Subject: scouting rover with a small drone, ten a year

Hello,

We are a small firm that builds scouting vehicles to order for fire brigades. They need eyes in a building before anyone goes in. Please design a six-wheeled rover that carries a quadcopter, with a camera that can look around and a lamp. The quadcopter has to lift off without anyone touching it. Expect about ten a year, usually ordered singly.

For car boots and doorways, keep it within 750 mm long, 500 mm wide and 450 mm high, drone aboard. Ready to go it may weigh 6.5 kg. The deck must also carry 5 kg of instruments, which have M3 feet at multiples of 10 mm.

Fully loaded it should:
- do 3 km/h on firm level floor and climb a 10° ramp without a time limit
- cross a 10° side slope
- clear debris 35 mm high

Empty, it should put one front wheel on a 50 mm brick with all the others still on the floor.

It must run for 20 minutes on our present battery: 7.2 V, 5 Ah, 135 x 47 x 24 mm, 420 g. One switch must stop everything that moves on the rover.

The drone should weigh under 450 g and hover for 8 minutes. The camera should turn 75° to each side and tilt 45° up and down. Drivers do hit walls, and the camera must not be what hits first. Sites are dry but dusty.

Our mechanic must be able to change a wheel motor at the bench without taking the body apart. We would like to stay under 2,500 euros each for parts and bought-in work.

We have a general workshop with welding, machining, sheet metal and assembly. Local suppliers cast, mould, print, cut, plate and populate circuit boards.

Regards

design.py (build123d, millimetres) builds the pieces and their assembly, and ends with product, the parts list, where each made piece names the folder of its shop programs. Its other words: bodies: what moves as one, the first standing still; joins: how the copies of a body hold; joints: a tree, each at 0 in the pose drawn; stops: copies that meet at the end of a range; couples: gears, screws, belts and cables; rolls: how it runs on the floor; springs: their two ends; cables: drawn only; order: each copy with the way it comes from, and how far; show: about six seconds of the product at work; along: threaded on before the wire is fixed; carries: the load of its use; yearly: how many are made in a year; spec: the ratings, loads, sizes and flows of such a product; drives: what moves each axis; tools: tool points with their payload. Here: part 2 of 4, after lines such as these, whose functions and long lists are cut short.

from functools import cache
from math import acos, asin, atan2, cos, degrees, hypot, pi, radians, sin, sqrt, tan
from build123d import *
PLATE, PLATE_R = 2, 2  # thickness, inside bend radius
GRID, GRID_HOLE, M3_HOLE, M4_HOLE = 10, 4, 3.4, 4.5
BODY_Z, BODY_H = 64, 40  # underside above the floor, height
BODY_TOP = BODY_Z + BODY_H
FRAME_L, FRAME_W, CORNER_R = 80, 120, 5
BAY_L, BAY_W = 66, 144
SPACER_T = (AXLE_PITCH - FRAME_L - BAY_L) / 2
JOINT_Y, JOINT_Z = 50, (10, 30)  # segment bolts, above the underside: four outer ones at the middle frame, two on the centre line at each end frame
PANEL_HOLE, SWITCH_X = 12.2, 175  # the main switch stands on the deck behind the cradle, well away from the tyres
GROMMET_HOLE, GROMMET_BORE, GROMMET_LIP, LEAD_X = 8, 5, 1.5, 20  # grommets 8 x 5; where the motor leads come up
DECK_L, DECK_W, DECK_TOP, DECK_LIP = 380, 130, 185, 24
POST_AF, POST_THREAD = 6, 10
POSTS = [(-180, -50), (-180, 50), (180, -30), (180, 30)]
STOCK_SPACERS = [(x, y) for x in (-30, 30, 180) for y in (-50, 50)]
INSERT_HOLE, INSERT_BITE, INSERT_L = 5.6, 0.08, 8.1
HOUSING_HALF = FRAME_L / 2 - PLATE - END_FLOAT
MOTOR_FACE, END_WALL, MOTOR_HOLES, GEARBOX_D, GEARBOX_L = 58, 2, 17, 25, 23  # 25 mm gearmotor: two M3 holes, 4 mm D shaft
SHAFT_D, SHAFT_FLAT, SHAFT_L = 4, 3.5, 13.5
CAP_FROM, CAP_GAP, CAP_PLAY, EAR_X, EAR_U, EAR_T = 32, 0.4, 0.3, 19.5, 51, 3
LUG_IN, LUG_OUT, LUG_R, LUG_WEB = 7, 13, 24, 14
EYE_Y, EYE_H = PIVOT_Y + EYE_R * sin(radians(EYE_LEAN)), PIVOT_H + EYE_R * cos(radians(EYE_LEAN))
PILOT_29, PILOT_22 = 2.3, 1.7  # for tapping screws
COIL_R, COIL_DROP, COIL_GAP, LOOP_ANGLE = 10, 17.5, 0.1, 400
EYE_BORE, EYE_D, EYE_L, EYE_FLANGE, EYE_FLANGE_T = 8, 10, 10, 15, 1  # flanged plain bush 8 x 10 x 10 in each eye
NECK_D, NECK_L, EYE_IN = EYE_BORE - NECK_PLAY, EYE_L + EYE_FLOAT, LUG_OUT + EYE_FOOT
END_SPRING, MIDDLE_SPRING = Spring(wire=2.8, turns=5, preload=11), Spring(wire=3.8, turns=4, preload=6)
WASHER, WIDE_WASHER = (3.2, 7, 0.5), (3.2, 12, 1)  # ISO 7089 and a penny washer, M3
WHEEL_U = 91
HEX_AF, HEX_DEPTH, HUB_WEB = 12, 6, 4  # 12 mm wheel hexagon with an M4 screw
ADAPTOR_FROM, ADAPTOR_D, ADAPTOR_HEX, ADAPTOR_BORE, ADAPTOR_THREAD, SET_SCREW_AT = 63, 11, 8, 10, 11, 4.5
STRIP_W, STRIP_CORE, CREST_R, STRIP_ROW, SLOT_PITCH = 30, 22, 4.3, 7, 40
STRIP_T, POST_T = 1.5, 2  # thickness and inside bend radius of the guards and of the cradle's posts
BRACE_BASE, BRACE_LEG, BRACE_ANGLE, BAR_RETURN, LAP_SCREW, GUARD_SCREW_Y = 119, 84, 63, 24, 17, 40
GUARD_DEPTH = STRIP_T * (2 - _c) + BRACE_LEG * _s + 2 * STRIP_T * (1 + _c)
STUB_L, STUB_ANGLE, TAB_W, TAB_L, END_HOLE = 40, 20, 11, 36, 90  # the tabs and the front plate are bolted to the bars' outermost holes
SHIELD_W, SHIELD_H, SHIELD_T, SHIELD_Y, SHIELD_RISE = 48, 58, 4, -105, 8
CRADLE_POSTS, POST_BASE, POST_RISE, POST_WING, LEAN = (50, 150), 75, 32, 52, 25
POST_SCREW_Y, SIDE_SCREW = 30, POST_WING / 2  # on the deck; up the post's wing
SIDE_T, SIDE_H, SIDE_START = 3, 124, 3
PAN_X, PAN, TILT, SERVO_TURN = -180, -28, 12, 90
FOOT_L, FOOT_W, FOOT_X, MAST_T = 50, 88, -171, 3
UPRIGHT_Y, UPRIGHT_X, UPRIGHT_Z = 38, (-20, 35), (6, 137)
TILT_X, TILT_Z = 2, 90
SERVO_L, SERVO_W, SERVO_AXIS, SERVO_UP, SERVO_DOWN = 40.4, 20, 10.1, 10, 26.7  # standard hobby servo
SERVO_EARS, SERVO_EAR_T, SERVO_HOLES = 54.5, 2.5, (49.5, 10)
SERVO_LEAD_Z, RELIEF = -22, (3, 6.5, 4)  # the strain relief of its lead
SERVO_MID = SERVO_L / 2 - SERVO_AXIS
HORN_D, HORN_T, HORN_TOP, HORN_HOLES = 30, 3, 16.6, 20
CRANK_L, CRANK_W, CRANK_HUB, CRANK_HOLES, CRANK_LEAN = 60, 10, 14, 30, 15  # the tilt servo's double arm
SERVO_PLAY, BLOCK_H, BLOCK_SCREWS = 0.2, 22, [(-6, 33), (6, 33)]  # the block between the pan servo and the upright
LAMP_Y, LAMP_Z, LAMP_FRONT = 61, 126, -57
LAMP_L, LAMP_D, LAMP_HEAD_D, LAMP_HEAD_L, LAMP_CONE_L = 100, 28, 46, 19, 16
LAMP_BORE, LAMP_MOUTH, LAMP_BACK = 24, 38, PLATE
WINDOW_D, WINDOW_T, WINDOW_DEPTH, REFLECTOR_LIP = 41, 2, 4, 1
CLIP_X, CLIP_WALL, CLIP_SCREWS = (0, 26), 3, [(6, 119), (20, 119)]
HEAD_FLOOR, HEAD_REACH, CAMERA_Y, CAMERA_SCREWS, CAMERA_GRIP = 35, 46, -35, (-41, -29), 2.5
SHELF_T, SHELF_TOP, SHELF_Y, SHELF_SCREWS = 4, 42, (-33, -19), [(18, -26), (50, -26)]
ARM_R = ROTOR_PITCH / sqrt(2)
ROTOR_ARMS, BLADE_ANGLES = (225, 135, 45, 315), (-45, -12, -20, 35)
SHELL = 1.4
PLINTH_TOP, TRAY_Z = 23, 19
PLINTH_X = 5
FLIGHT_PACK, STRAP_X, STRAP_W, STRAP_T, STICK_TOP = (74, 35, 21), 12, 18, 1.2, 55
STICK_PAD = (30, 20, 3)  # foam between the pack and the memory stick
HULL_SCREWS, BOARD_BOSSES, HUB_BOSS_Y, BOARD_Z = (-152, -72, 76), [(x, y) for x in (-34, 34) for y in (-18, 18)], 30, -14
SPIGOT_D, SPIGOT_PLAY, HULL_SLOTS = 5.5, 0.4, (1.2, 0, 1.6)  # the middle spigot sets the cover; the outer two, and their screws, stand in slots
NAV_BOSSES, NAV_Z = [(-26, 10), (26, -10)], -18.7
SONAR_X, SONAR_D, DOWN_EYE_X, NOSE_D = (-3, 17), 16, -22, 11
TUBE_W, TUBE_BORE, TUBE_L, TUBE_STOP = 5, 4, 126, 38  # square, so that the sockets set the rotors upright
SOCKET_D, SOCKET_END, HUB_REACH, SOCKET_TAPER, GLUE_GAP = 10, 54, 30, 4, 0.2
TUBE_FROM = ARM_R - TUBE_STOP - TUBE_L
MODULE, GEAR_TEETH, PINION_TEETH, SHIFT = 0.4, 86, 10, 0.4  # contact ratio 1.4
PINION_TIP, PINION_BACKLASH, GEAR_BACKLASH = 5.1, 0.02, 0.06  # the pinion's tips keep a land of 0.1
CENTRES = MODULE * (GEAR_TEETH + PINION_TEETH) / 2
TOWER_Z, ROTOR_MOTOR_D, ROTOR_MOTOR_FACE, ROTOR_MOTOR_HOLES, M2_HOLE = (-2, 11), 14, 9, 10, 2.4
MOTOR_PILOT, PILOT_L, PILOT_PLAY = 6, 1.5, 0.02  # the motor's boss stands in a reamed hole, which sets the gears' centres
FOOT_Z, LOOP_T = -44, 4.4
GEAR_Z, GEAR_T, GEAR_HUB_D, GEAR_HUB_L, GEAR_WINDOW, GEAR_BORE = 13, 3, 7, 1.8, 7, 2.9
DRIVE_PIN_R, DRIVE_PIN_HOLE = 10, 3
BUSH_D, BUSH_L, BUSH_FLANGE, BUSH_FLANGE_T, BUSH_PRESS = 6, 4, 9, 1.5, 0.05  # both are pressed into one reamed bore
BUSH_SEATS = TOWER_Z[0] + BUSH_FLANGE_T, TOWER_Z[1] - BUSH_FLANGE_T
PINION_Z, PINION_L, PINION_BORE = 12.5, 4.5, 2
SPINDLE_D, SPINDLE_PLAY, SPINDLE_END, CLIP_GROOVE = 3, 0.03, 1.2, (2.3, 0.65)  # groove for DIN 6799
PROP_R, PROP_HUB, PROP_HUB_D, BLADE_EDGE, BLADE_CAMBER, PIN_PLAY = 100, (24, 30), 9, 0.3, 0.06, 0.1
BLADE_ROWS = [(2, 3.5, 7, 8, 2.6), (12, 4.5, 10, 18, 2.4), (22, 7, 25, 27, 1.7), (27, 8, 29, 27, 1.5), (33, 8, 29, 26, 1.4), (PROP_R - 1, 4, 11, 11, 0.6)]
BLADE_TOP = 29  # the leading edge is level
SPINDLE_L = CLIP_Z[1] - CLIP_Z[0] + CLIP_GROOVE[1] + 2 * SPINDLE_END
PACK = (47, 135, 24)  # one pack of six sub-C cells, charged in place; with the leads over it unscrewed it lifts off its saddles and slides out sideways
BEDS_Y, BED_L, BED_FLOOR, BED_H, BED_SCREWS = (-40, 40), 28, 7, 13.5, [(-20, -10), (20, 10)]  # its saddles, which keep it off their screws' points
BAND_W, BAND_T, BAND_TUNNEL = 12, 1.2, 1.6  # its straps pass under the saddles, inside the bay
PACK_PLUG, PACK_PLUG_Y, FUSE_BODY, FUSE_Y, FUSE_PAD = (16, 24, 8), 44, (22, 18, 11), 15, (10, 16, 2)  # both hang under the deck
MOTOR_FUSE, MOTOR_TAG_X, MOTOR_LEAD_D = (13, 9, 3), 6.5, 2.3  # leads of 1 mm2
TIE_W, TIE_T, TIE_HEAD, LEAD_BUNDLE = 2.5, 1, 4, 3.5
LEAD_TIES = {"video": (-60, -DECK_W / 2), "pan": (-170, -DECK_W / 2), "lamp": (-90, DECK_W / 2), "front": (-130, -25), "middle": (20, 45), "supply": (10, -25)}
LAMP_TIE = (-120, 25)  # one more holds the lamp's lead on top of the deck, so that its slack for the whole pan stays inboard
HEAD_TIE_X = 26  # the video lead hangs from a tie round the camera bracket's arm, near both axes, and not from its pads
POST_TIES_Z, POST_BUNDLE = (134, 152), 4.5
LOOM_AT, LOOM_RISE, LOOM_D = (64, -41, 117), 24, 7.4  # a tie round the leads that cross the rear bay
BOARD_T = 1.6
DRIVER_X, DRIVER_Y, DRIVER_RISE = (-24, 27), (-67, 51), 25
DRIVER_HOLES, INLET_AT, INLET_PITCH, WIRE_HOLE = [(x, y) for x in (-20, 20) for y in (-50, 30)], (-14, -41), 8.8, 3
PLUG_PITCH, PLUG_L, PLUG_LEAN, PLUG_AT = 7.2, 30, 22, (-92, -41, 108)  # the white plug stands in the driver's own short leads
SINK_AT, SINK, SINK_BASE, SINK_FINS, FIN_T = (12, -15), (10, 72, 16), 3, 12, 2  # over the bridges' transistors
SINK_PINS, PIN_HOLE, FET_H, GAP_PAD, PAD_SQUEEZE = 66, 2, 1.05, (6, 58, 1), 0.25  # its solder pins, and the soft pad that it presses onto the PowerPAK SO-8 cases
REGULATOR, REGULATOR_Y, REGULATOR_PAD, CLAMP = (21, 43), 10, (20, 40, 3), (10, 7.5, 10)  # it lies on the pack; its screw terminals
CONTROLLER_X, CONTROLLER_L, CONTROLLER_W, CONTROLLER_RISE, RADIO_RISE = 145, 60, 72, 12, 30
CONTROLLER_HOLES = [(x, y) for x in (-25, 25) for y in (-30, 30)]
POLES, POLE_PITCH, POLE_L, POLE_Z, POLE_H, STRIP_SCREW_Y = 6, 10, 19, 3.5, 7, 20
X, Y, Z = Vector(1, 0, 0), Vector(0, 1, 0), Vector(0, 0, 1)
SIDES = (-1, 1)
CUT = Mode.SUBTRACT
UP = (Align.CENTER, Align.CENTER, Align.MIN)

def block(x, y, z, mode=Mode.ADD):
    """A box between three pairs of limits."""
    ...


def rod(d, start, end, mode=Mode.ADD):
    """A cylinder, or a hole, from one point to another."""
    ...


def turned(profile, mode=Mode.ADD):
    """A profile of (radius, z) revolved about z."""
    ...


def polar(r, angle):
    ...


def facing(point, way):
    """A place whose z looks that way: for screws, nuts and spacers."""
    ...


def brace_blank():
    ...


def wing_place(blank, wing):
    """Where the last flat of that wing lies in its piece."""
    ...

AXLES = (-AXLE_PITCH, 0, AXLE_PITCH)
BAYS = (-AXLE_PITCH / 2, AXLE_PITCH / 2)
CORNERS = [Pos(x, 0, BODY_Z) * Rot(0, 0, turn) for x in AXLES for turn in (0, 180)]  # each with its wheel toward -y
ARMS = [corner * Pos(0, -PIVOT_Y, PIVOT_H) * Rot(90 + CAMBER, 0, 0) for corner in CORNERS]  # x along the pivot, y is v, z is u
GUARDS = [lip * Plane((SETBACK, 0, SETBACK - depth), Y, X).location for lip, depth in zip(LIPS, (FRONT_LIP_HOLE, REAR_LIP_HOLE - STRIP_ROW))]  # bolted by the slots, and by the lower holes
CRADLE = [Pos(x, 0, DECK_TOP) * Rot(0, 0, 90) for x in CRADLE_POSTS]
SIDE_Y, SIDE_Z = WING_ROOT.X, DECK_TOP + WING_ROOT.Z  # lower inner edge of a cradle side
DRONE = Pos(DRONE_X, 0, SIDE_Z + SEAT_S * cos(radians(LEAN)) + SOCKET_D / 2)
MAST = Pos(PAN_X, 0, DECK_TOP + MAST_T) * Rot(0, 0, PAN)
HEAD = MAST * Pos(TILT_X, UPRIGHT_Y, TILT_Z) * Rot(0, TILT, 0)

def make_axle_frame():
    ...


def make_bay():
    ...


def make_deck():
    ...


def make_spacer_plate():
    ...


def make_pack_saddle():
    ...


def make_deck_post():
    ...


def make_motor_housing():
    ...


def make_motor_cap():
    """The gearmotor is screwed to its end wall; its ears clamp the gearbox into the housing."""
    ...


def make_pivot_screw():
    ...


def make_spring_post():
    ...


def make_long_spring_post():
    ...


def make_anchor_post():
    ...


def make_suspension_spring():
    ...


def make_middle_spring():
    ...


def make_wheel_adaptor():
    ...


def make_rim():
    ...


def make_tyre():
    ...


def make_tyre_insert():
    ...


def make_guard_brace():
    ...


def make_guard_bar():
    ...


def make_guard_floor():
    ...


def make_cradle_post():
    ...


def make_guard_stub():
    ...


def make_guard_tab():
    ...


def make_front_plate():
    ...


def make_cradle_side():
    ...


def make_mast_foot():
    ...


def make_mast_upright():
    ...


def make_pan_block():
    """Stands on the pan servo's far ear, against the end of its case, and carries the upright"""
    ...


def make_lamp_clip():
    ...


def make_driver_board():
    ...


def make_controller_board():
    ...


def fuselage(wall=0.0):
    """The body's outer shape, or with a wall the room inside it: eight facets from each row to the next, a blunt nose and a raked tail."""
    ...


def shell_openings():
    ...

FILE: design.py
def make_drone_cover():
    length, width, _ = FLIGHT_PACK
    with BuildPart() as bosses:
        for x in HULL_SCREWS:
            rod(SPIGOT_D, (x, 0, -1), (x, 0, PLINTH_TOP))
        with BuildSketch(Plane.XY.offset(TRAY_Z - SHELL)):  # the tray that holds the pack
            with Locations((PLINTH_X, 0)):
                RectangleRounded(length + 4, width + 7, 3)
        extrude(amount=PLINTH_TOP)
        add(fuselage(SHELL / 2), mode=Mode.INTERSECT)
    with BuildPart() as cover:
        add(fuselage())
        add(fuselage(SHELL), mode=CUT)
        split(bisect_by=Plane.XY, keep=Keep.TOP)
        add(bosses.part)
        with BuildSketch(Plane.XY.offset(TRAY_Z)):
            with Locations((PLINTH_X, 0)):
                RectangleRounded(length + 0.8, width + 0.8, 2)
        extrude(amount=10, mode=CUT)
        shell_openings()
        for x in HULL_SCREWS:
            rod(PILOT_22, (x, 0, -1), (x, 0, 7), CUT)
        for side in (-1, 1):  # slots for the strap
            block((STRAP_X - STRAP_W / 2 - 0.5, STRAP_X + STRAP_W / 2 + 0.5), (side * (width / 2 - 0.5), side * (width / 2 + 2)), (10, 30), CUT)
        with BuildSketch(Plane.XY.offset(10)):  # way for the leads
            with Locations((PLINTH_X + length / 2 + 8, 0)):
                SlotOverall(20, 8, 90)
        extrude(amount=20, mode=CUT)
    return cover.part


def socket_room(depth):
    """For an arm's tube, from a mouth at x = 0 toward x: a lead-in, room for the glue, and a taper that closes on the tube's flats."""
    with BuildPart(mode=Mode.PRIVATE) as room:
        for x, width in ((0, TUBE_W + GLUE_GAP + 0.8), (0.5, TUBE_W + GLUE_GAP), (depth - SOCKET_TAPER, TUBE_W + GLUE_GAP), (depth, TUBE_W)):
            with BuildSketch(Plane.YZ.offset(x)):
                Rectangle(width, width)
        loft(ruled=True)
    return room.part


def make_cross_hub():
    with BuildPart() as hub:
        Cylinder(13, SOCKET_D + 1)
        with BuildSketch():
            SlotCenterToCenter(2 * HUB_BOSS_Y, 8, 90)
            with GridLocations(1, 2 * HUB_BOSS_Y, 1, 2):
                Circle(1.25, mode=CUT)
        extrude(amount=2, both=True)
        for angle in ROTOR_ARMS:
            rod(SOCKET_D, (*polar(9, angle), 0), (*polar(HUB_REACH, angle), 0))
        Cylinder(9.5, 2 * SOCKET_D, mode=CUT)  # room for the leads
        for angle in ROTOR_ARMS:
            rod(TUBE_BORE, (0, 0, 0), (*polar(TUBE_FROM, angle), 0), CUT)
            add(Pos(*polar(HUB_REACH, angle)) * Rot(0, 0, angle + 180) * socket_room(HUB_REACH - TUBE_FROM), mode=CUT)
    return hub.part


def make_motor_mount():
    """About the rotor's axis, with x outward along the arm."""
    low, top = TOWER_Z
    with BuildPart() as mount:
        with BuildSketch(Plane.XY.offset(BUSH_SEATS[0])):  # tower and its web
            Circle(5)
            with Locations((-CENTRES / 2, 0)):
                Rectangle(CENTRES, 3)
        extrude(amount=BUSH_SEATS[1] - BUSH_SEATS[0])
        rod(ROTOR_MOTOR_D + 4, (-CENTRES, 0, low), (-CENTRES, 0, top))
        rod(SOCKET_D, (-SOCKET_END, 0, 0), (-CENTRES - 4, 0, 0))
        leg = Plane((-CENTRES - 3, 0, 3), (0, 1, 0), (3 - FOOT_Z, 0, CENTRES - 1))  # a loop that leans outward to the foot
        with BuildSketch(leg) as loop:
            reach = hypot(3 - FOOT_Z, CENTRES - 1)
            Polygon((-10, 0), (-14.5, -7), (-14.5, -15), (-8, -reach), (8, -reach), (14.5, -15), (14.5, -7), (10, 0), align=None)
            Polygon((-7.5, -4), (-11.3, -9), (-11.3, -15), (-5.6, 3 - reach), (5.6, 3 - reach), (11.3, -15), (11.3, -9), (7.5, -4), align=None, mode=CUT)
            fillet(loop.vertices().group_by(Axis.Y)[0], 2.5)
        extrude(amount=LOOP_T / 2, both=True)
        rod(ROTOR_MOTOR_D + 0.4, (-CENTRES, 0, -10), (-CENTRES, 0, ROTOR_MOTOR_FACE), CUT)
        rod(MOTOR_PILOT, (-CENTRES, 0, 0), (-CENTRES, 0, top), CUT)
        for y in (-ROTOR_MOTOR_HOLES / 2, ROTOR_MOTOR_HOLES / 2):
            rod(M2_HOLE, (-CENTRES, y, 0), (-CENTRES, y, top), CUT)
        seat, (under, over) = (BUSH_D - BUSH_PRESS) / 2, BUSH_SEATS
        turned([(0, under), (seat + 0.4, under), (seat, under + 0.4), (seat, over - 0.4), (seat + 0.4, over), (0, over)], CUT)
        add(Pos(-SOCKET_END, 0, 0) * socket_room(SOCKET_END - TUBE_STOP), mode=CUT)
        rod(TUBE_BORE, (-TUBE_STOP, 0, 0), (-TUBE_STOP + 9, 0, 0), CUT)
        block((-TUBE_STOP + 1, -TUBE_STOP + 9), (-1.8, 1.8), (-6, 0), CUT)  # the lead comes out here
    return mount.part


def tip_radius(teeth, shift):
    return MODULE * (teeth / 2 + 1 + shift)


def toothed(teeth, shift, backlash, tip):
    """Involute teeth of 20 degrees up to that radius, the first on x."""
    pitch, pressure = MODULE * teeth / 2, radians(20)
    base, root, involute = pitch * cos(pressure), tip_radius(teeth, shift) - 2.25 * MODULE, lambda a: tan(a) - a
    thick = MODULE * (pi / 2 + 2 * shift * tan(pressure)) - backlash
    half = lambda r: degrees(thick / (2 * pitch) + involute(pressure) - involute(acos(min(base / r, 1))))
    start = max(base, root)
    with BuildSketch() as wheel:
        with BuildLine():
            for k in range(teeth):
                at = 360 / teeth * k
                for side in (-1, 1):
                    ThreePointArc(*[polar(r, at + side * half(r)) for r in (start, (start + tip) / 2, tip)])
                    if start > root:
                        Line(polar(root, at + side * half(root)), polar(start, at + side * half(root)))
                Line(polar(tip, at - half(tip)), polar(tip, at + half(tip)))
                Line(polar(root, at + half(root)), polar(root, at + 360 / teeth - half(root)))
        make_face()
    return wheel.sketch


def gear_holes():
    """(x, y, diameter): two for the propeller's pins, four that lighten it."""
    return [(*polar(DRIVE_PIN_R, a), DRIVE_PIN_HOLE) for a in (0, 180)] + [(*polar(DRIVE_PIN_R, a), GEAR_WINDOW) for a in (60, 120, 240, 300)]


def make_rotor_gear():
    with BuildPart() as gear:
        extrude(toothed(GEAR_TEETH, -SHIFT, GEAR_BACKLASH, tip_radius(GEAR_TEETH, -SHIFT)), GEAR_T, dir=(0, 0, 1))
        rod(GEAR_HUB_D, (0, 0, -GEAR_HUB_L), (0, 0, 0))
        for x, y, d in [(0, 0, GEAR_BORE), *gear_holes()]:
            rod(d, (x, y, -GEAR_HUB_L), (x, y, GEAR_T), CUT)
    return gear.part


def make_pinion():
    with BuildPart() as pinion:
        extrude(toothed(PINION_TEETH, SHIFT, PINION_BACKLASH, PINION_TIP / 2), PINION_L, dir=(0, 0, 1))
        rod(PINION_BORE, (0, 0, 0), (0, 0, PINION_L), CUT)
    return pinion.part


def make_rotor_shaft():
    r, (groove, width) = (SPINDLE_D - SPINDLE_PLAY) / 2, CLIP_GROOVE
    end = [(0, 0), (r - 0.3, 0), (r, 0.3), (r, SPINDLE_END), (groove / 2, SPINDLE_END), (groove / 2, SPINDLE_END + width), (r, SPINDLE_END + width)]
    with BuildPart() as shaft:
        turned(end + [(x, SPINDLE_L - z) for x, z in end[::-1]])
    return shaft.part


# Bought parts, to their catalogue sizes
def propeller(hand):
    """hand is 1 for one that turns anticlockwise from above."""
    low, top = PROP_HUB
    with BuildPart() as prop:
        rod(PROP_HUB_D, (0, 0, low), (0, 0, top))
        for turn in (0, 180):
            for r, lead, chord, pitch, t in BLADE_ROWS:
                arch, swell, edge = 2 * BLADE_CAMBER * chord, t - BLADE_EDGE / 2, BLADE_EDGE / 2
                with BuildSketch(Rot(0, 0, turn) * Plane.YZ.offset(r).location * Pos(lead, BLADE_TOP - t / 2) * Rot(0, 0, pitch) * Pos(-chord / 2, 0)):
                    with BuildLine():
                        for side in SIDES:  # face and back, fullest toward the leading edge
                            Bezier((-chord / 2, side * edge), (chord / 4, arch + side * swell), (chord / 2, side * edge))
                            Line((side * chord / 2, -edge), (side * chord / 2, edge))
                    make_face()
            loft(ruled=True)
        for x in (-DRIVE_PIN_R, DRIVE_PIN_R):  # pins that stand in the gear
            rod(4, (x, 0, GEAR_Z + GEAR_T), (x, 0, BLADE_TOP))
            rod(DRIVE_PIN_HOLE - PIN_PLAY, (x, 0, GEAR_Z + 0.3), (x, 0, GEAR_Z + GEAR_T))
        rod(SPINDLE_D, (0, 0, low), (0, 0, top), CUT)
        if hand < 0:
            mirror(about=Plane.XZ, mode=Mode.REPLACE)
    return prop.part


def make_left_propeller():
    return propeller(1)


def make_right_propeller():
    return propeller(-1)


def make_screw(d, length, head, high, tip=0.0):
    """A pan head with a cross recess or a button head with a hexagon socket; a tapping screw has a pointed tip."""
    end = [(0.1 * d, -length), (d / 2, tip - length)] if tip else [(0.38 * d, -length), (d / 2, 0.12 * d - length)]
    with BuildPart() as screw:
        with BuildSketch(Plane.XZ):
            with BuildLine():
                Polyline((0.25 * head, high), (0, high), (0, -length), *end, (d / 2, 0), (head / 2, 0), (head / 2, 0.35 * high))
                RadiusArc((head / 2, 0.35 * high), (0.25 * head, high), -0.45 * head)
            make_face()
        revolve(axis=Axis.Z)
        with BuildSketch(Plane.XY.offset(high)):
            if high < 0.3 * head:
                RegularPolygon(0.31 * d, 6, major_radius=False)
            else:
                Rectangle(0.45 * head, 0.12 * head)
                Rectangle(0.12 * head, 0.45 * head)
        extrude(amount=-0.55 * high, mode=CUT)
    return screw.part


def pan(d, length):
    return make_screw(d, length, *{2: (4, 1.6), 3: (5.6, 2.4), 4: (8, 3.1)}[d])


def button(d, length):
    return make_screw(d, length, *{3: (5.7, 1.65), 4: (7.6, 2.2)}[d])


def tapping(d, length):
    return make_screw(d, length, *{2.2: (4.2, 1.8), 2.9: (5.5, 2.4)}[d], tip=0.8 * d)


def make_nut(d, flats, high, collar=0.0):
    """A plain nut, or a lock nut with its collar."""
    with BuildPart() as hexagon:
        with BuildSketch():
            RegularPolygon(flats / 2, 6, major_radius=False)
        extrude(amount=high)
        if collar:
            rod(0.93 * flats, (0, 0, high), (0, 0, high + collar))
        rod(d, (0, 0, 0), (0, 0, high + collar), CUT)
    return hexagon.part


def make_standoff(length, depth, stud=0.0):
    """M3, 5.5 across flats; tapped at both ends, or with a stud at the lower."""
    d, pitch, flats = 3, 0.5, 5.5
    with BuildPart() as standoff:
        Cylinder(0.59 * flats, length, align=UP)
        chamfer(standoff.edges().filter_by(GeomType.CIRCLE), 0.08 * flats)
        with BuildSketch():
            RegularPolygon(flats / 2, 6, major_radius=False, rotation=30)
        extrude(amount=length, mode=Mode.INTERSECT)
        rod(d, (0, 0, length - depth), (0, 0, length), CUT)
        if stud:
            rod(d - 1.3 * pitch, (0, 0, -1.5 * pitch), (0, 0, 0))
            rod(d, (0, 0, -stud), (0, 0, -1.5 * pitch))
            chamfer(standoff.edges().group_by(Axis.Z)[0], 0.6 * pitch)
        else:
            rod(d, (0, 0, 0), (0, 0, depth), CUT)
    return standoff.part


def make_sleeve(bore, outside, length, start=0.0):
    with BuildPart() as sleeve:
        turned([(bore / 2, start), (outside / 2, start), (outside / 2, start + length), (bore / 2, start + length)])
    return sleeve.part


def flanged_bush(bore, outside, length, flange, t):
    """The flange stands on z = 0, and the body hangs under it."""
    turned([(bore / 2, t), (flange / 2, t), (flange / 2, 0), (outside / 2, 0), (outside / 2, t - length), (bore / 2, t - length)])


def make_eye_bush():
    with BuildPart() as bush:
        flanged_bush(EYE_BORE, EYE_D, EYE_L, EYE_FLANGE, EYE_FLANGE_T)
        rims = lambda level: bush.edges().filter_by(GeomType.CIRCLE).group_by(Axis.Z)[level].sort_by(SortBy.RADIUS)
        chamfer(rims(0)[-1], 0.8, 0.8 * tan(radians(30)), reference=next(face for face in bush.faces().filter_by(GeomType.CYLINDER) if rims(0)[-1] in face.edges()))
        chamfer(rims(-1)[0], 0.3)
        fillet(rims(-1)[-1], 0.2)
    return bush.part


def make_rotor_bush():
    with BuildPart() as bush:
        flanged_bush(SPINDLE_D, BUSH_D, BUSH_L, BUSH_FLANGE, BUSH_FLANGE_T)
        rims = bush.edges().filter_by(GeomType.CIRCLE).group_by(Axis.Z)
        chamfer(rims[0] + rims[-1], 0.2)
    return bush.part


def make_arm_tube():
    with BuildPart() as tube:
        with BuildSketch(Plane.YZ):
            Rectangle(TUBE_W, TUBE_W)
            Circle(TUBE_BORE / 2, mode=CUT)
        extrude(amount=-TUBE_L)
    return tube.part


def make_set_screw():
    with BuildPart() as screw:
        turned([(0, -4), (1.15, -4), (1.5, -3.65), (1.5, 0), (0, 0)])
        with BuildSketch():
            RegularPolygon(0.75, 6, major_radius=False)
        extrude(amount=-1.5, mode=CUT)
    return screw.part


def make_e_clip():
    with BuildPart() as clip:
        with BuildSketch():
            Circle(3)
            Circle(CLIP_GROOVE[0] / 2, mode=CUT)
            Polygon((0, -0.9), (3.2, -1.3), (3.2, 1.3), (0, 0.9), align=None, mode=CUT)
        extrude(amount=0.6)
    return clip.part


def make_grommet():
    """About the middle of its groove."""
    r, groove, lip = GROMMET_HOLE / 2, PLATE, GROMMET_LIP
    half = [(GROMMET_BORE / 2, groove / 2 + lip), (r + lip, groove / 2 + lip), (r + lip, groove / 2), (r, groove / 2)]
    with BuildPart() as grommet:
        turned(half + [(x, -z) for x, z in half[::-1]])
    return grommet.part


def make_gearmotor():
    with BuildPart() as motor:
        turned([(0, -53.8), (12.2, -53.8), (12.2, -GEARBOX_L), (GEARBOX_D / 2, -GEARBOX_L), (GEARBOX_D / 2, 0), (3.5, 0), (3.5, 2.5), (2.02, 2.5), (2.02, -5), (0, -5)])
        rod(6, (0, 0, -55.5), (0, 0, -53.8))
        for side in (-1, 1):
            rod(3, (side * MOTOR_HOLES / 2, 0, 0), (side * MOTOR_HOLES / 2, 0, -4.5), CUT)
            block((side * MOTOR_TAG_X, side * (MOTOR_TAG_X + 0.5)), (-1.4, 1.4), (-58, -53.8))  # solder tags
    return motor.part


def make_motor_fuse():
    """Lies behind the motor; one leg is soldered to a tag, the other takes the lead."""
    width, high, t = MOTOR_FUSE
    with BuildPart() as fuse:
        with BuildSketch():
            with Locations((0, -2 - high / 2)):
                RectangleRounded(width, high, 2.5)
        extrude(amount=t / 2, both=True)
        for x in (-MOTOR_TAG_X, 5 - MOTOR_TAG_X):
            block((x, x + 0.8), (-5, 1.2), (-0.4, 0.4))
    return fuse.part


def make_gearmotor_shaft():
    with BuildPart() as shaft:
        rod(SHAFT_D - 0.02, (0, 0, -5), (0, 0, SHAFT_L))
        block((-2, 2), (SHAFT_FLAT - SHAFT_D / 2, 3), (4, SHAFT_L), CUT)
    return shaft.part


def make_servo():
    with BuildPart() as case:
        with BuildSketch(Plane.XY.offset(-SERVO_DOWN)):
            with Locations((-SERVO_MID, 0)):
                RectangleRounded(SERVO_L, SERVO_W, 1)
        extrude(amount=SERVO_UP + SERVO_DOWN)
        for z in (5, -19):  # seams of the lid and the floor
            with BuildSketch(Plane.XY.offset(z)):
                with Locations((-SERVO_MID, 0)):
                    Rectangle(SERVO_L + 1, SERVO_W + 1)
                    Rectangle(SERVO_L - 0.5, SERVO_W - 0.5, mode=CUT)
            extrude(amount=0.3, mode=CUT)
        with BuildSketch():
            with Locations((-SERVO_MID, 0)):
                RectangleRounded(SERVO_EARS, SERVO_W, 1.6)
                with GridLocations(*SERVO_HOLES, 2, 2):
                    Circle(2, mode=CUT)
        extrude(amount=SERVO_EAR_T)
        with Locations((-SERVO_MID, 0, -SERVO_DOWN)):
            with GridLocations(SERVO_L - 5, SERVO_W - 5, 2, 2):
                Cylinder(1.6, 1, align=UP, mode=CUT)  # case screws
        with Locations((SERVO_AXIS, 0, SERVO_LEAD_Z)):
            Box(*RELIEF, align=(Align.MIN, Align.CENTER, Align.CENTER))
        rod(13, (0, 0, SERVO_UP), (0, 0, SERVO_UP + 1.6))
        rod(6, (0, 0, SERVO_UP - 2), (0, 0, SERVO_UP + 1.6), CUT)
    return case.part


def horn(outline, holes):
    """A plate of that outline on the servo's spline, with two M3 holes so far apart."""
    under = HORN_TOP - HORN_T
    with BuildPart() as plate:
        extrude(Pos(0, 0, under) * outline, HORN_T)
        turned([(0, SERVO_UP - 2), (2.95, SERVO_UP - 2), (2.95, SERVO_UP + 2.1), (4.5, SERVO_UP + 2.1), (4.5, under), (0, under)])
        rod(5.6, (0, 0, HORN_TOP - 0.5), (0, 0, HORN_TOP), CUT)  # its own screw
        for x in (-holes / 2, holes / 2):
            rod(3, (x, 0, under), (x, 0, HORN_TOP), CUT)
    return plate.part


def make_servo_horn():
    with BuildSketch() as disc:
        Circle(HORN_D / 2)
    return horn(disc.sketch, HORN_HOLES)


def make_servo_arm():
    with BuildSketch() as arms:
        SlotOverall(CRANK_L, CRANK_W)
        Circle(CRANK_HUB / 2)
    return horn(arms.sketch, CRANK_HOLES)


def make_camera():
    with BuildPart() as camera:
        block((-7, 7), (-11, 11), (0, 20))
        fillet(camera.edges().filter_by(Axis.X), 1.5)
        rod(9, (-15, 0, 10), (-7, 0, 10))
        rod(6, (-15, 0, 10), (-14, 0, 10), CUT)
        for y in CAMERA_SCREWS:
            rod(2, (0, y - CAMERA_Y, 0), (0, y - CAMERA_Y, 4), CUT)
    return camera.part


def make_transmitter_board():
    with BuildPart() as board:
        block((9, 62), (-44, -17), (0, 1.2))
        for x, y in SHELF_SCREWS:
            rod(2.4, (x, y, 0), (x, y, 1.2), CUT)
    return board.part


def make_transmitter_can():
    with BuildPart() as can:
        block((23, 45), (-40, -20), (1.2, 8))
        chamfer(can.edges().group_by(Axis.Z)[-1], 0.6)
    return can.part


def make_transmitter_capacitor():
    with BuildPart() as capacitor:
        rod(9, (13, -42, -4.5), (50, -42, -4.5))
        fillet(capacitor.edges().filter_by(GeomType.CIRCLE), 1.2)
    return capacitor.part


def make_transmitter_plug():
    with BuildPart() as plug:
        block((52, 70), (-43, -35), (-6, 0))
        block((55, 70), (-41.5, -36.5), (-4.8, 0), CUT)  # way for the lead to its pads
    return plug.part


def make_lamp_insert():
    neck = LAMP_HEAD_L + LAMP_CONE_L
    with BuildPart() as insert:  # reflector, emitter and driver in one
        lip, front = WINDOW_D / 2 - 0.15, WINDOW_DEPTH - REFLECTOR_LIP
        turned([(lip - 2.5, front), (lip, front), (lip, WINDOW_DEPTH), (LAMP_MOUTH / 2 - 0.1, WINDOW_DEPTH), (LAMP_MOUTH / 2 - 0.1, 9), (LAMP_BORE / 2 - 0.05, neck - 8), (LAMP_BORE / 2 - 0.05, neck + 12),
                (0, neck + 12), (0, neck - 9.5), (2, neck - 9.5), (3, neck - 8), (6, neck - 8), (13, 17)])
    return insert.part


def make_drive_pack():
    with BuildPart() as pack:
        with BuildSketch(Plane.XZ):
            with Locations((0, PACK[2] / 2)):
                SlotOverall(PACK[0], PACK[2])
        extrude(amount=PACK[1] / 2, both=True)
    return pack.part


def make_drive_strap():
    """Round the pack and through the tunnel of a saddle."""
    width, _, high = PACK
    with BuildSketch(mode=Mode.PRIVATE) as bundle:
        with Locations((0, BED_FLOOR + high / 2)):
            SlotOverall(width, high)
        Polygon((-width / 2, BAND_TUNNEL), (width / 2, BAND_TUNNEL), (width / 2, BED_FLOOR + high / 2), (-width / 2, BED_FLOOR + high / 2), align=None)
    with BuildPart() as strap:
        with BuildSketch(Plane.XZ):
            offset(bundle.sketch, BAND_T)
            add(bundle.sketch, mode=CUT)
        extrude(amount=BAND_W / 2, both=True)
    return strap.part


def make_post_tie():
    """Round a deck post and the leads behind it."""
    corner = POST_AF / 2 / cos(radians(30))
    inside = 2 * corner + POST_BUNDLE
    with BuildPart() as tie:
        with BuildSketch():
            with Locations((POST_BUNDLE / 2, 0)):
                RectangleRounded(inside + 2 * TIE_T, POST_AF + 2 * TIE_T, 2)
                RectangleRounded(inside, POST_AF, 1, mode=CUT)
        extrude(amount=TIE_W / 2, both=True)
        block((-2.3, 2.3), (POST_AF / 2 + TIE_T / 2, POST_AF / 2 + TIE_HEAD), (-2.3, 2.3))
    return tie.part


def make_lead_tie(inside=GRID - TIE_T, thick=PLATE):
    """Through two holes of the deck, or one and round its edge, and round the leads; z = 0 is the face away from them."""
    high = thick + LEAD_BUNDLE
    with BuildPart() as tie:
        with BuildSketch(Plane.YZ):
            with Locations((0, -high / 2)):
                RectangleRounded(inside + 2 * TIE_T, high + 2 * TIE_T, 1.5)
                RectangleRounded(inside, high, 0.5, mode=CUT)
        extrude(amount=TIE_W / 2, both=True)
        block((-2.3, 2.3), (-2.3, 2.3), (-high - TIE_HEAD, -high))
    return tie.part


def make_head_tie():
    """Round the camera bracket's arm and the lead under it."""
    return make_lead_tie(SHELF_Y[1] - SHELF_Y[0] + TIE_T, SHELF_T)


def make_pack_plug():
    """Both halves, mated."""
    with BuildPart() as plug:
        Box(*PACK_PLUG, align=UP)
        chamfer(plug.edges().filter_by(Axis.Y).group_by(Axis.X)[0], 2)  # the key
    return plug.part


def make_terminal_strip():
    with BuildPart() as housing:
        Box(POLES * POLE_PITCH - 3, 5.6, 2.5, align=UP)
        with GridLocations(POLE_PITCH, 1, POLES, 1):
            Box(POLE_PITCH - 1, POLE_L, POLE_H, align=UP)
            with Locations((0, -4.8), (0, 4.8)):
                Cylinder(3.45, 15.5, align=UP)
            with Locations((0, -4.8, 13), (0, 4.8, 13)):
                Cylinder(2.5, 3, align=UP, mode=CUT)
            with Locations((0, -POLE_L / 2, POLE_Z), (0, POLE_L / 2, POLE_Z)):
                Cylinder(2.7, 6, rotation=(90, 0, 0), mode=CUT)
        with GridLocations(POLE_PITCH, 1, POLES - 1, 1):
            Cylinder(1.6, 20, mode=CUT)
    return housing.part


def make_switch():
    with BuildPart() as switch:
        block((-8.7, 8.7), (-14.5, 14.5), (-20, 0))
        turned([(3.2, 12), (6, 12), (6, 0), (0, 0), (0, 4.6), (3.2, 4.6)])
        for y in (-9.5, 0):
            block((-3.1, 3.1), (y - 0.4, y + 0.4), (-28, -20))
    return switch.part


def make_switch_lever():
    with BuildPart() as lever:
        Sphere(3.15)
        turned([(0, 0), (1.6, 0), (1.6, 5), (2.4, 14), (1.8, 15.5), (0.6, 16), (0, 16)])
    return lever.part


def make_fuse_holder():
    """In the lead, which runs along y; the cap over the fuse pulls off toward x."""
    length, width, high = FUSE_BODY
    with BuildPart() as holder:
        block((-4, length / 2 - 4), (-width / 2, width / 2), (0, high))
        block((length / 2 - 4, length - 4), (1 - width / 2, width / 2 - 1), (1, high - 1))
        fillet(holder.edges().filter_by(Axis.X), 1.5)
    return holder.part


def make_battery_plug():
    """Both halves, mated, with a lead's mouth for each pole at both ends."""
    with BuildPart() as plug:
        block((-5, 5), (-7, 7), (0, PLUG_L))
        block((-6, 6), (-8, 8), (8, PLUG_L - 3))
        block((-8, 6), (-8, 8), (0, 3.5))  # grip
        block((6, 7.5), (-2, 2), (10, 22))  # latch
        for y in (-PLUG_PITCH / 2, PLUG_PITCH / 2):
            rod(4.4, (0, y, PLUG_L - 6), (0, y, PLUG_L), CUT)
            rod(4.4, (0, y, 0), (0, y, 6), CUT)
    return plug.part


def make_heat_sink():
    """z = 0 is the board's top. The shoulders of its two pins hold it at the height of the transistors and their squeezed pad."""
    (width, length, high), under = SINK, FET_H + GAP_PAD[2] - PAD_SQUEEZE
    with BuildPart() as sink:
        block((-width / 2, width / 2), (-length / 2, length / 2), (under, under + SINK_BASE))
        with Locations((0, 0, under)):
            with GridLocations(1, (length - FIN_T) / (SINK_FINS - 1), 1, SINK_FINS):
                Box(width, FIN_T, high, align=UP)
        for y in (-SINK_PINS / 2, SINK_PINS / 2):
            rod(PIN_HOLE + 1, (0, y, 0), (0, y, under))
            rod(PIN_HOLE - 0.2, (0, y, -BOARD_T - 1.2), (0, y, 0))
    return sink.part


def make_regulator_board():
    with BuildPart() as board:
        Box(*REGULATOR, BOARD_T, align=UP)
        block((-9, 3), (-6, 6), (BOARD_T, BOARD_T + 7))  # coil
        block((4.5, 9.5), (-4, 4), (BOARD_T, BOARD_T + 2))  # converter
    return board.part


def make_regulator_capacitor():
    with BuildPart() as can:
        Cylinder(3.15, 8, align=UP)
        chamfer(can.edges().group_by(Axis.Z)[-1], 0.4)
    return can.part

def make_regulator_terminal():
    """Two poles, with their mouths toward y."""
    width, depth, high = CLAMP
    with BuildPart() as clamp:
        Box(*CLAMP, align=UP)
        chamfer(clamp.edges().filter_by(Axis.X).group_by(Axis.Z)[-1], 1.2)
        for x in (-width / 4, width / 4):
            rod(3.4, (x, 0, high - 2), (x, 0, high), CUT)
            rod(3, (x, 0, 3), (x, depth / 2, 3), CUT)
    return clamp.part


def make_loom_tie():
    with BuildPart() as tie:
        turned([(LOOM_D / 2, -TIE_W / 2), (LOOM_D / 2 + TIE_T, -TIE_W / 2), (LOOM_D / 2 + TIE_T, TIE_W / 2), (LOOM_D / 2, TIE_W / 2)])
        block((LOOM_D / 2 + TIE_T / 2, LOOM_D / 2 + TIE_HEAD), (-2.3, 2.3), (-2.3, 2.3))
    return tie.part


def make_radio_board():
    with BuildPart() as radio:
        with BuildSketch():
            RectangleRounded(CONTROLLER_L, CONTROLLER_W, 3)
            with Locations(*CONTROLLER_HOLES):
                Circle(1.6, mode=CUT)
        extrude(amount=BOARD_T)
        block((-14, 14), (-8, 26), (BOARD_T, BOARD_T + 3.5))  # shield can
        block((-8, 8), (-31, -26), (-6, 0))  # socket
    return radio.part


def make_rotor_motor():
    with BuildPart() as motor:
        r, boss = ROTOR_MOTOR_D / 2, (MOTOR_PILOT - PILOT_PLAY) / 2
        turned([(0, -32), (5.5, -32), (5.5, -16), (r, -16), (r, 0), (boss, 0), (boss, PILOT_L - 0.3), (boss - 0.3, PILOT_L), (1.04, PILOT_L), (1.04, -4), (0, -4)])
        for y in (-ROTOR_MOTOR_HOLES / 2, ROTOR_MOTOR_HOLES / 2):
            rod(2, (0, y, 0), (0, y, -3), CUT)
    return motor.part


def make_rotor_motor_shaft():
    with BuildPart() as shaft:
        rod(PINION_BORE - 0.02, (0, 0, -4), (0, 0, PINION_Z + PINION_L - ROTOR_MOTOR_FACE))
    return shaft.part


def make_flight_board():
    with BuildPart() as board:
        with BuildSketch():
            RectangleRounded(76, 46, 3)
            with Locations(*BOARD_BOSSES):
                Circle(1.25, mode=CUT)
        extrude(amount=1.2)
        block((-26, -12), (-7, 7), (1.2, 2.6))  # processor
        block((10, 26), (-18, -4), (1.2, 3))  # Wi-Fi
        block((28, 36), (-8, 8), (1.2, 5))  # supply socket
        block((-18, 18), (8, 12), (NAV_Z + 1.2 - BOARD_Z, 0))  # header to the navigation board
    return board.part


def make_navigation_board():
    with BuildPart() as board:
        block((-29, 29), (-14, 14), (0, 1.2))
        for x in SONAR_X:
            rod(SONAR_D, (x, 0, -7), (x, 0, 0))
        rod(7, (DOWN_EYE_X, 0, -6), (DOWN_EYE_X, 0, 0))
        for x, y in NAV_BOSSES:
            rod(2.5, (x, y, 0), (x, y, 1.2), CUT)
    return board.part


def make_nose_camera():
    with BuildPart() as camera:
        rod(NOSE_D, (-8, 0, 0), (9, 0, 0))
        rod(7, (-8, 0, 0), (-7, 0, 0), CUT)
        block((9, 12), (-6, 6), (-5.5, 5.5))
    return camera.part


def make_flight_pack():
    with BuildPart() as pack:
        Box(*FLIGHT_PACK, align=UP)
        fillet(pack.edges().filter_by(Axis.Z), 2)
        chamfer(pack.edges().group_by(Axis.Z)[-1], 1)
    return pack.part


def make_memory_stick():
    with BuildPart() as stick:  # in the socket of its lead
        floor = TRAY_Z + FLIGHT_PACK[2] + STICK_PAD[2]
        block((-42, 2), (-8, 8), (STICK_TOP - 8, STICK_TOP))
        fillet(stick.edges(), 3)
        block((-2, 27), (-9, 9), (floor, STICK_TOP))
    return stick.part


def make_pad(*size):
    with BuildPart() as pad:
        Box(*size, align=UP)
    return pad.part


def make_pack_strap():
    half, under, floor = FLIGHT_PACK[1] / 2, TRAY_Z - SHELL, TRAY_Z + FLIGHT_PACK[2]
    with BuildSketch(mode=Mode.PRIVATE) as bundle:
        Polygon((-half, under), (half, under), (half, floor), (9, STICK_TOP), (-9, STICK_TOP), (-half, floor), align=None)
    with BuildPart() as strap:
        with BuildSketch(Plane.YZ.offset(STRAP_X)):
            offset(bundle.sketch, STRAP_T)
            add(bundle.sketch, mode=CUT)
        extrude(amount=STRAP_W / 2, both=True)
    return strap.part


def make_flight_plug():
    """Both halves, mated."""
    with BuildPart() as plug:
        block((-4, 4), (-5.5, 5.5), (0, 22))
        block((-4.6, 4.6), (-6.1, 6.1), (7, 15))
    return plug.part


# Places of the copies
FLIP = Rot(180, 0, 0)
WHEELS = [arm * Pos(0, 0, WHEEL_U) for arm in ARMS]
TYRES = [wheel * (Rot(0, 180, 0) * Rot(0, 0, 3) if k % 2 else Rot(0, 0, 13)) for k, wheel in enumerate(WHEELS)]  # all treads point the same way
PIVOTS = [arm * facing((side * HOUSING_HALF, 0, 0), side * X) for arm in ARMS for side in SIDES]
END_SPRINGS, MIDDLE_ARMS = [(0, 1), (1, 0), (4, 5), (5, 4)], (2, 3)  # the arm that carries each spring, and the one at its far eye
SPRINGS = [(END_SPRING, arm, other) for arm, other in END_SPRINGS] + [(MIDDLE_SPRING, arm, None) for arm in MIDDLE_ARMS]  # None is the frame


def eye(arm, side, x, way=1):
    return CORNERS[arm] * facing((x, side * EYE_Y, EYE_H), way * X)


def coil_place(spring, arm):
    return CORNERS[arm] * Plane((spring.start, 0, EYE_H - COIL_DROP), Y, X).location


def segment_bolts(x, side):
    """At that wall of a bay. All point toward the middle axle, so that a straight driver reaches them through the wall behind their heads."""
    if x * side < 0:
        return [facing((x, y, BODY_Z + z), -side * X) for y in (-JOINT_Y, JOINT_Y) for z in JOINT_Z]
    return [facing((x + side * JOINT_GRIP, 0, BODY_Z + z), side * X) for z in JOINT_Z]


# Each eye: the arm whose corner it is in, its side, where its neck ends, and whether its bolt goes through the frame's wall
EYES = [entry for spring, arm, other in SPRINGS
        for entry in ((arm, -1, EYE_IN + NECK_L, False), (arm, 1, spring.out - NECK_L, True) if other is None else (arm, 1, spring.out, False))]
WALLS = [(bay + side * (BAY_L / 2 - PLATE), side) for bay in BAYS for side in SIDES]  # inside face of each long wall of the bays
JOINT_GRIP = 2 * PLATE + SPACER_T
JOINTS = [bolt for wall in WALLS for bolt in segment_bolts(*wall)]
DRIVER = Pos(BAYS[0], 0, BODY_Z + PLATE + DRIVER_RISE)
CONTROLLER = Pos(CONTROLLER_X, 0, BODY_TOP + CONTROLLER_RISE)
RADIO = CONTROLLER * Pos(0, 0, BOARD_T + RADIO_RISE)
DRIVER_FEET = [(BAYS[0] + x, y) for x, y in DRIVER_HOLES]
CONTROLLER_FEET = [(CONTROLLER_X + x, y) for x, y in CONTROLLER_HOLES]
FRAME_FEET = POSTS + STOCK_SPACERS + CONTROLLER_FEET
SWITCH = Pos(SWITCH_X, 0, DECK_TOP - PLATE)
BEDS = [Pos(BAYS[1], y, BODY_Z + PLATE) for y in BEDS_Y]
DRIVE_PACK = Pos(BAYS[1], 0, BODY_Z + PLATE + BED_FLOOR)
UNDER_DECK = Pos(BAYS[1], 0, DECK_TOP - PLATE - FUSE_PAD[2])
PACK_SOCKET, FUSE = UNDER_DECK * Pos(0, PACK_PLUG_Y) * Rot(0, 180, 0), UNDER_DECK * Pos(PLUG_PITCH / 2, FUSE_Y) * FLIP
LEVER_AT, LEVER_THROW = SWITCH * Pos(0, 0, 7.8), 24
PLUG = Pos(*PLUG_AT) * Rot(0, -PLUG_LEAN, 0)
HEAT_SINK = DRIVER * Pos(*SINK_AT, BOARD_T)
SUPPLY = DRIVE_PACK * Pos(0, REGULATOR_Y, PACK[2] + REGULATOR_PAD[2])
SUPPLY_CLAMPS = [SUPPLY * Rot(0, 0, turn) * Pos(0, (REGULATOR[1] - CLAMP[1]) / 2, BOARD_T) for turn in (0, 180)]  # in and out
LOOM = Pos(*LOOM_AT) * Rot(0, LOOM_RISE - 90, 0)  # z runs forward along the leads
LEGS = [guard * wing_place(brace_blank(), wing) for guard in GUARDS for wing in (0, 1)]
LAPS = [leg * Pos(BRACE_LEG - LAP_SCREW, row, 0) * Rot(0, 180, 0) for leg in LEGS for row in (-STRIP_ROW, STRIP_ROW)]
LIP_BOLTS = [guard * Pos(side * GUARD_SCREW_Y, row, z) for guard, row, z in zip(GUARDS, (0, -STRIP_ROW), (STRIP_T + PLATE, STRIP_T)) for side in SIDES]
FLOOR = GUARDS[0] * Plane((0, -STRIP_W / 2, GUARD_DEPTH / 2), -X, Y).location
FLOOR_BOLTS = [GUARDS[0] * Pos(side * GUARD_SCREW_Y, STRIP_ROW, GUARD_DEPTH) for side in SIDES]
SHIELD = GUARDS[0] * Pos(-SHIELD_Y, SHIELD_RISE, GUARD_DEPTH)
SHIELD_BOLTS = [GUARDS[0] * Pos(END_HOLE, row, GUARD_DEPTH + SHIELD_T) for row in (-STRIP_ROW, STRIP_ROW)]
TABS = [guard * Pos(-END_HOLE, -STRIP_ROW, GUARD_DEPTH) * Rot(0, 0, turn) for guard, turn in zip(GUARDS, (180, 0))]  # one stands up at the far front corner, one hangs at the near rear
TAB_BOLTS, STUB_BOLT = [tab * Pos(0, 0, STRIP_T) for tab in TABS], LAPS[0] * Pos(0, 0, STRIP_T)
POST_BOLTS = [Pos(x, side * POST_SCREW_Y, DECK_TOP + POST_T) for x in CRADLE_POSTS for side in SIDES]
SLOPES = [Pos(0, side * SIDE_Y, SIDE_Z) * Rot(90 - side * LEAN, 0, 0) for side in SIDES]
SIDE_BOLTS = [slope * facing((x - STRIP_ROW, SIDE_SCREW - SIDE_START, -side * (SIDE_T + WASHER[2])), -side * Z) for side, slope in zip(SIDES, SLOPES) for x in CRADLE_POSTS]
# every bolt M3 with a lock nut: its place and its grip
SHORT_BOLTS = [*[(at, 2 * STRIP_T) for at in LAPS[1:] + TAB_BOLTS], *[(at, STRIP_T + PLATE) for at in LIP_BOLTS[2:] + FLOOR_BOLTS]]
LONG_BOLTS = [(STUB_BOLT, 3 * STRIP_T), *[(at, SHIELD_T + STRIP_T) for at in SHIELD_BOLTS], *[(at, STRIP_T + 2 * PLATE) for at in LIP_BOLTS[:2]],
              *[(at, POST_T + PLATE) for at in POST_BOLTS], *[(at, WASHER[2] + SIDE_T + POST_T) for at in SIDE_BOLTS]]
STRIP_BOLTS = [(Pos(0, side * STRIP_SCREW_Y, BODY_TOP + POLE_H), POLE_H + PLATE) for side in SIDES]
BOLTS = LONG_BOLTS + STRIP_BOLTS + SHORT_BOLTS
PAN_SERVO = MAST * Plane((0, 0, HORN_TOP), -Y, -Z).location
PAN_HORN = Plane((PAN_X, 0, DECK_TOP + MAST_T + HORN_TOP), Y, -Z).location
TILT_SERVO = HEAD * Plane((0, -HORN_TOP, 0), -Z, Y).location
TILT_HORN = MAST * Plane((TILT_X, UPRIGHT_Y - HORN_TOP, TILT_Z), Z, Y).location * Rot(0, 0, -CRANK_LEAN)
EARS = [Pos(-SERVO_MID - SERVO_HOLES[0] / 2, side * SERVO_HOLES[1] / 2, SERVO_EAR_T) for side in SIDES]  # each servo is held by the ear away from its spline
LAMP = MAST * facing((LAMP_FRONT, LAMP_Y, LAMP_Z), X)
SHELF = HEAD * Pos(0, 0, SHELF_TOP)
HEAD_TIE = HEAD * Pos(HEAD_TIE_X, sum(SHELF_Y) / 2, HEAD_FLOOR - 2 + SHELF_T)
DECK_TIES = [*[Pos(x, y, DECK_TOP) for x, y in LEAD_TIES.values()], Pos(*LAMP_TIE, DECK_TOP - PLATE) * FLIP]
MOUNTS = [DRONE * Rot(0, 0, angle) * Pos(ARM_R, 0, 0) for angle in ROTOR_ARMS]
ROTORS = [mount * Rot(0, 0, blade - angle) for mount, angle, blade in zip(MOUNTS, ROTOR_ARMS, BLADE_ANGLES)]
MOTORS = [mount * Pos(-CENTRES, 0, ROTOR_MOTOR_FACE) for mount in MOUNTS]
PINIONS = [mount * Pos(-CENTRES, 0, PINION_Z) * Rot(0, 0, (180 + (angle - blade) * GEAR_TEETH) / PINION_TEETH) for mount, angle, blade in zip(MOUNTS, ROTOR_ARMS, BLADE_ANGLES)]
FLIGHT_PLUG = DRONE * Pos(70, 0, 33) * Rot(0, -45, 0)

if __name__ == "__main__":
    def copies(piece, places):
        return [place * piece for place in places]

    servo = make_servo()
    lock_nut = make_nut(3, 5.5, 2.4, 1.6)
    assembly = Compound(children=[
        *copies(make_axle_frame(), [Pos(x, 0, BODY_TOP - PLATE) for x in AXLES]),  # Axle frame
        Pos(BAYS[0], 0, BODY_Z) * make_bay(),  # Driver bay-1
        Pos(BAYS[1], 0, BODY_Z) * make_bay(),  # Battery bay-1
        *copies(make_spacer_plate(), [Plane((x + side * PLATE, 0, BODY_Z + BODY_H / 2), side * Y, side * X).location for x, side in WALLS]),  # Spacer plate
        *copies(button(4, 12), JOINTS),  # Segment bolt
        *copies(make_nut(4, 7, 3.2, 1.8), [at * Pos(0, 0, -JOINT_GRIP) * FLIP for at in JOINTS]),  # Segment nut
        *copies(make_deck_post(), [Pos(x, y, BODY_TOP) for x, y in POSTS]),  # Deck post
        *copies(make_standoff(DRIVER_RISE, 8), [Pos(x, y, BODY_TOP) for x, y in STOCK_SPACERS] + [Pos(x, y, BODY_Z + PLATE) for x, y in DRIVER_FEET]),  # Standoff
        *copies(make_standoff(CONTROLLER_RISE, 6), [Pos(x, y, BODY_TOP) for x, y in CONTROLLER_FEET]),  # Controller standoff
        *copies(make_standoff(RADIO_RISE, 6, stud=6), [CONTROLLER * Pos(x, y, BOARD_T) for x, y in CONTROLLER_HOLES]),  # Radio standoff
        *copies(button(3, 8), [Pos(x, y, BODY_TOP - PLATE) * FLIP for x, y in FRAME_FEET] + [Pos(x, y, BODY_Z) * FLIP for x, y in DRIVER_FEET]),  # Standoff screw
        Pos(0, 0, DECK_TOP - PLATE) * make_deck(),  # Deck-1
        *copies(button(3, 8), [Pos(x, y, DECK_TOP) for x, y in POSTS]),  # Deck screw
        *copies(make_motor_housing(), ARMS),  # Motor housing
        *copies(make_motor_cap(), ARMS),  # Motor cap
        *copies(tapping(2.9, 9.5), [arm * facing((side * EAR_X, CAP_GAP + EAR_T, EAR_U), Y) for arm in ARMS for side in SIDES]),  # Cap screw
        *copies(make_sleeve(4, INSERT_HOLE + INSERT_BITE, INSERT_L, -INSERT_L), PIVOTS),  # Pivot insert
        *copies(make_pivot_screw(), PIVOTS),  # Pivot screw
        *copies(make_gearmotor(), [arm * Pos(0, 0, MOTOR_FACE) for arm in ARMS]),  # Gearmotor
        *copies(make_gearmotor_shaft(), [arm * Pos(0, 0, MOTOR_FACE) for arm in ARMS]),  # Gearmotor shaft
        *copies(make_motor_fuse(), [arm * Pos(0, 0, 1) for arm in ARMS]),  # Motor fuse
        *copies(pan(3, 6), [arm * Pos(side * MOTOR_HOLES / 2, 0, MOTOR_FACE + END_WALL) for arm in ARMS for side in SIDES]),  # Motor screw
        *copies(make_suspension_spring(), [coil_place(END_SPRING, arm) for arm, _ in END_SPRINGS]),  # Suspension spring
        *copies(make_middle_spring(), [coil_place(MIDDLE_SPRING, arm) for arm in MIDDLE_ARMS]),  # Middle spring
        *copies(make_eye_bush(), [at for spring, arm, _ in SPRINGS for at in (eye(arm, -1, EYE_IN + EYE_FLANGE_T, -1), eye(arm, 1, spring.out - EYE_FLANGE_T))]),  # Eye bush
        *copies(make_spring_post(), [eye(arm, -1, LUG_OUT) for _, arm, _ in SPRINGS]),  # Spring post
        *copies(make_long_spring_post(), [eye(arm, 1, LUG_OUT) for arm, _ in END_SPRINGS]),  # Long spring post
        *copies(make_anchor_post(), [eye(arm, 1, FRAME_L / 2 - PLATE, -1) for arm in MIDDLE_ARMS]),  # Anchor post
        *copies(make_sleeve(*WIDE_WASHER), [eye(arm, side, x, -1 if anchored else 1) for arm, side, x, anchored in EYES]),  # Eye washer
        *copies(make_sleeve(*WASHER), [eye(arm, -1, LUG_IN, -1) for _, arm, _ in SPRINGS] + [eye(arm, 1, LUG_IN, -1) for arm, _ in END_SPRINGS]),  # Lug washer
        *copies(button(3, 25), [eye(arm, -1, EYE_IN + NECK_L + WIDE_WASHER[2]) for _, arm, _ in SPRINGS]),  # Spring bolt
        *copies(button(3, 35), [eye(arm, 1, END_SPRING.out + WIDE_WASHER[2]) for arm, _ in END_SPRINGS]),  # Long spring bolt
        *copies(button(3, 20), [eye(arm, 1, FRAME_L / 2) for arm in MIDDLE_ARMS]),  # Anchor bolt
        *copies(lock_nut, [eye(arm, side, x - WIDE_WASHER[2] if anchored else LUG_IN - WASHER[2], -1) for arm, side, x, anchored in EYES]),  # Spring nut
        *copies(make_grommet(), [corner * Pos(LEAD_X, 0, BODY_H - PLATE / 2) for corner in CORNERS] + [LAMP * Pos(0, 0, LAMP_L - LAMP_BACK / 2)]),  # Lead grommet
        *copies(make_wheel_adaptor(), [arm * Pos(0, 0, ADAPTOR_FROM) for arm in ARMS]),  # Wheel adaptor
        *copies(make_set_screw(), [arm * facing((0, SHAFT_FLAT - SHAFT_D / 2 + 4, ADAPTOR_FROM + SET_SCREW_AT), Y) for arm in ARMS]),  # Set screw
        *copies(make_rim(), [wheel * Rot(0, 0, 60 * k) for k, wheel in enumerate(WHEELS)]),  # Rim
        *copies(make_tyre(), TYRES),  # Tyre
        *copies(make_tyre_insert(), WHEELS),  # Tyre insert
        *copies(pan(4, 12), [wheel * Pos(0, 0, HEX_DEPTH + HUB_WEB) for wheel in WHEELS]),  # Wheel screw
        *copies(make_pack_saddle(), BEDS),  # Pack saddle
        *copies(tapping(2.9, 9.5), [bed * Pos(x, y, -PLATE) * FLIP for bed in BEDS for x, y in BED_SCREWS]),  # Saddle screw
        DRIVE_PACK * make_drive_pack(),  # Drive pack-1
        *copies(make_drive_strap(), BEDS),  # Drive strap
        Pos(0, 0, BODY_TOP) * Rot(0, 0, 90) * make_terminal_strip(),  # Terminal strip-1
        SWITCH * make_switch(),  # Main switch-1
        LEVER_AT * Rot(-LEVER_THROW / 2, 0, 0) * make_switch_lever(),  # Main switch lever-1
        SWITCH * Pos(0, 0, PLATE) * make_nut(12, 14, 2.5),  # Panel nut-1
        PACK_SOCKET * make_pack_plug(),  # Pack plug-1
        *copies(make_pad(*FUSE_PAD), [FUSE * Pos(1.5, 0, -FUSE_PAD[2]), PACK_SOCKET * Pos(0, 0, -FUSE_PAD[2])]),  # Fuse pad
        FUSE * make_fuse_holder(),  # Fuse holder-1
        *copies(make_lead_tie(), DECK_TIES),  # Lead tie
        *copies(make_post_tie(), [Pos(*POSTS[0], z) for z in POST_TIES_Z]),  # Post tie
        DRIVER * make_driver_board(),  # Driver board-1
        HEAT_SINK * make_heat_sink(),  # Heat sink-1
        HEAT_SINK * Pos(0, 0, FET_H - PAD_SQUEEZE) * make_pad(*GAP_PAD),  # Thermal pad-1
        PLUG * make_battery_plug(),  # Battery plug-1
        SUPPLY * Pos(0, 0, -REGULATOR_PAD[2]) * make_pad(*REGULATOR_PAD),  # Regulator pad-1
        SUPPLY * make_regulator_board(),  # Regulator board-1
        *copies(make_regulator_capacitor(), [SUPPLY * Pos(-3, side * 10, BOARD_T) for side in SIDES]),  # Regulator capacitor
        *copies(make_regulator_terminal(), SUPPLY_CLAMPS),  # Regulator terminal
        LOOM * make_loom_tie(),  # Loom tie-1
        CONTROLLER * make_controller_board(),  # Controller board-1
        RADIO * make_radio_board(),  # Radio board-1
        *copies(pan(3, 6), [DRIVER * Pos(x, y, BOARD_T) for x, y in DRIVER_HOLES] + [RADIO * Pos(x, y, BOARD_T) for x, y in CONTROLLER_HOLES]),  # Board screw
        *copies(make_guard_brace(), GUARDS),  # Guard brace
        *copies(make_guard_bar(), [guard * Pos(0, 0, GUARD_DEPTH) * Rot(0, 180, 0) for guard in GUARDS]),  # Guard bar
        LAPS[0] * Rot(0, 0, -STUB_ANGLE) * Pos(-GRID / 2, -STRIP_ROW, 0) * make_guard_stub(),  # Guard stub-1
        FLOOR * make_guard_floor(),  # Guard floor-1
        *copies(make_guard_tab(), TABS),  # Guard tab
        SHIELD * make_front_plate(),  # Front plate-1
        *copies(make_cradle_post(), CRADLE),  # Cradle post
        *copies(make_cradle_side(), [SLOPES[0], SLOPES[1] * Pos(0, 0, -SIDE_T)]),  # Cradle side
        *copies(make_sleeve(*WASHER), [bolt * FLIP for bolt in SIDE_BOLTS]),  # Side washer
        *copies(pan(3, 8), [at for at, _ in SHORT_BOLTS]),  # Guard bolt
        *copies(pan(3, 10), [at for at, _ in LONG_BOLTS]),  # Bolt
        *copies(pan(3, 14), [at for at, _ in STRIP_BOLTS]),  # Strip bolt
        *copies(lock_nut, [at * Pos(0, 0, -grip) * FLIP for at, grip in BOLTS]),  # Nut
        Pos(PAN_X, 0, DECK_TOP) * make_mast_foot(),  # Mast foot-1
        PAN_SERVO * servo,  # Servo-1
        TILT_SERVO * servo,  # Servo-2
        PAN_HORN * make_servo_horn(),  # Servo horn-1
        TILT_HORN * make_servo_arm(),  # Servo arm-1
        *copies(pan(3, 8), [PAN_HORN * Pos(side * HORN_HOLES / 2, 0, HORN_TOP + MAST_T + PLATE) for side in SIDES]),  # Pan horn screw
        *copies(pan(3, 6), [TILT_HORN * Pos(side * CRANK_HOLES / 2, 0, HORN_TOP + MAST_T) for side in SIDES]),  # Tilt horn screw
        MAST * make_pan_block(),  # Pan block-1
        MAST * Pos(0, UPRIGHT_Y + MAST_T, 0) * Rot(90, 0, 0) * make_mast_upright(),  # Mast upright-1
        *copies(tapping(2.9, 9.5), [case * ear for case in (PAN_SERVO, TILT_SERVO) for ear in EARS]),  # Servo screw
        *copies(tapping(2.9, 9.5), [MAST * facing((x, UPRIGHT_Y + MAST_T, z), Y) for x, z in BLOCK_SCREWS] + [MAST * facing((x, UPRIGHT_Y, z), -Y) for x, z in CLIP_SCREWS]),  # Upright screw
        MAST * make_lamp_clip(),  # Lamp clip-1
        MAST * Pos(sum(CLIP_X) / 2, LAMP_Y + LAMP_D / 2 + CLIP_WALL + 4.5, LAMP_Z + 4.5) * tapping(2.9, 13),  # Clip screw-1
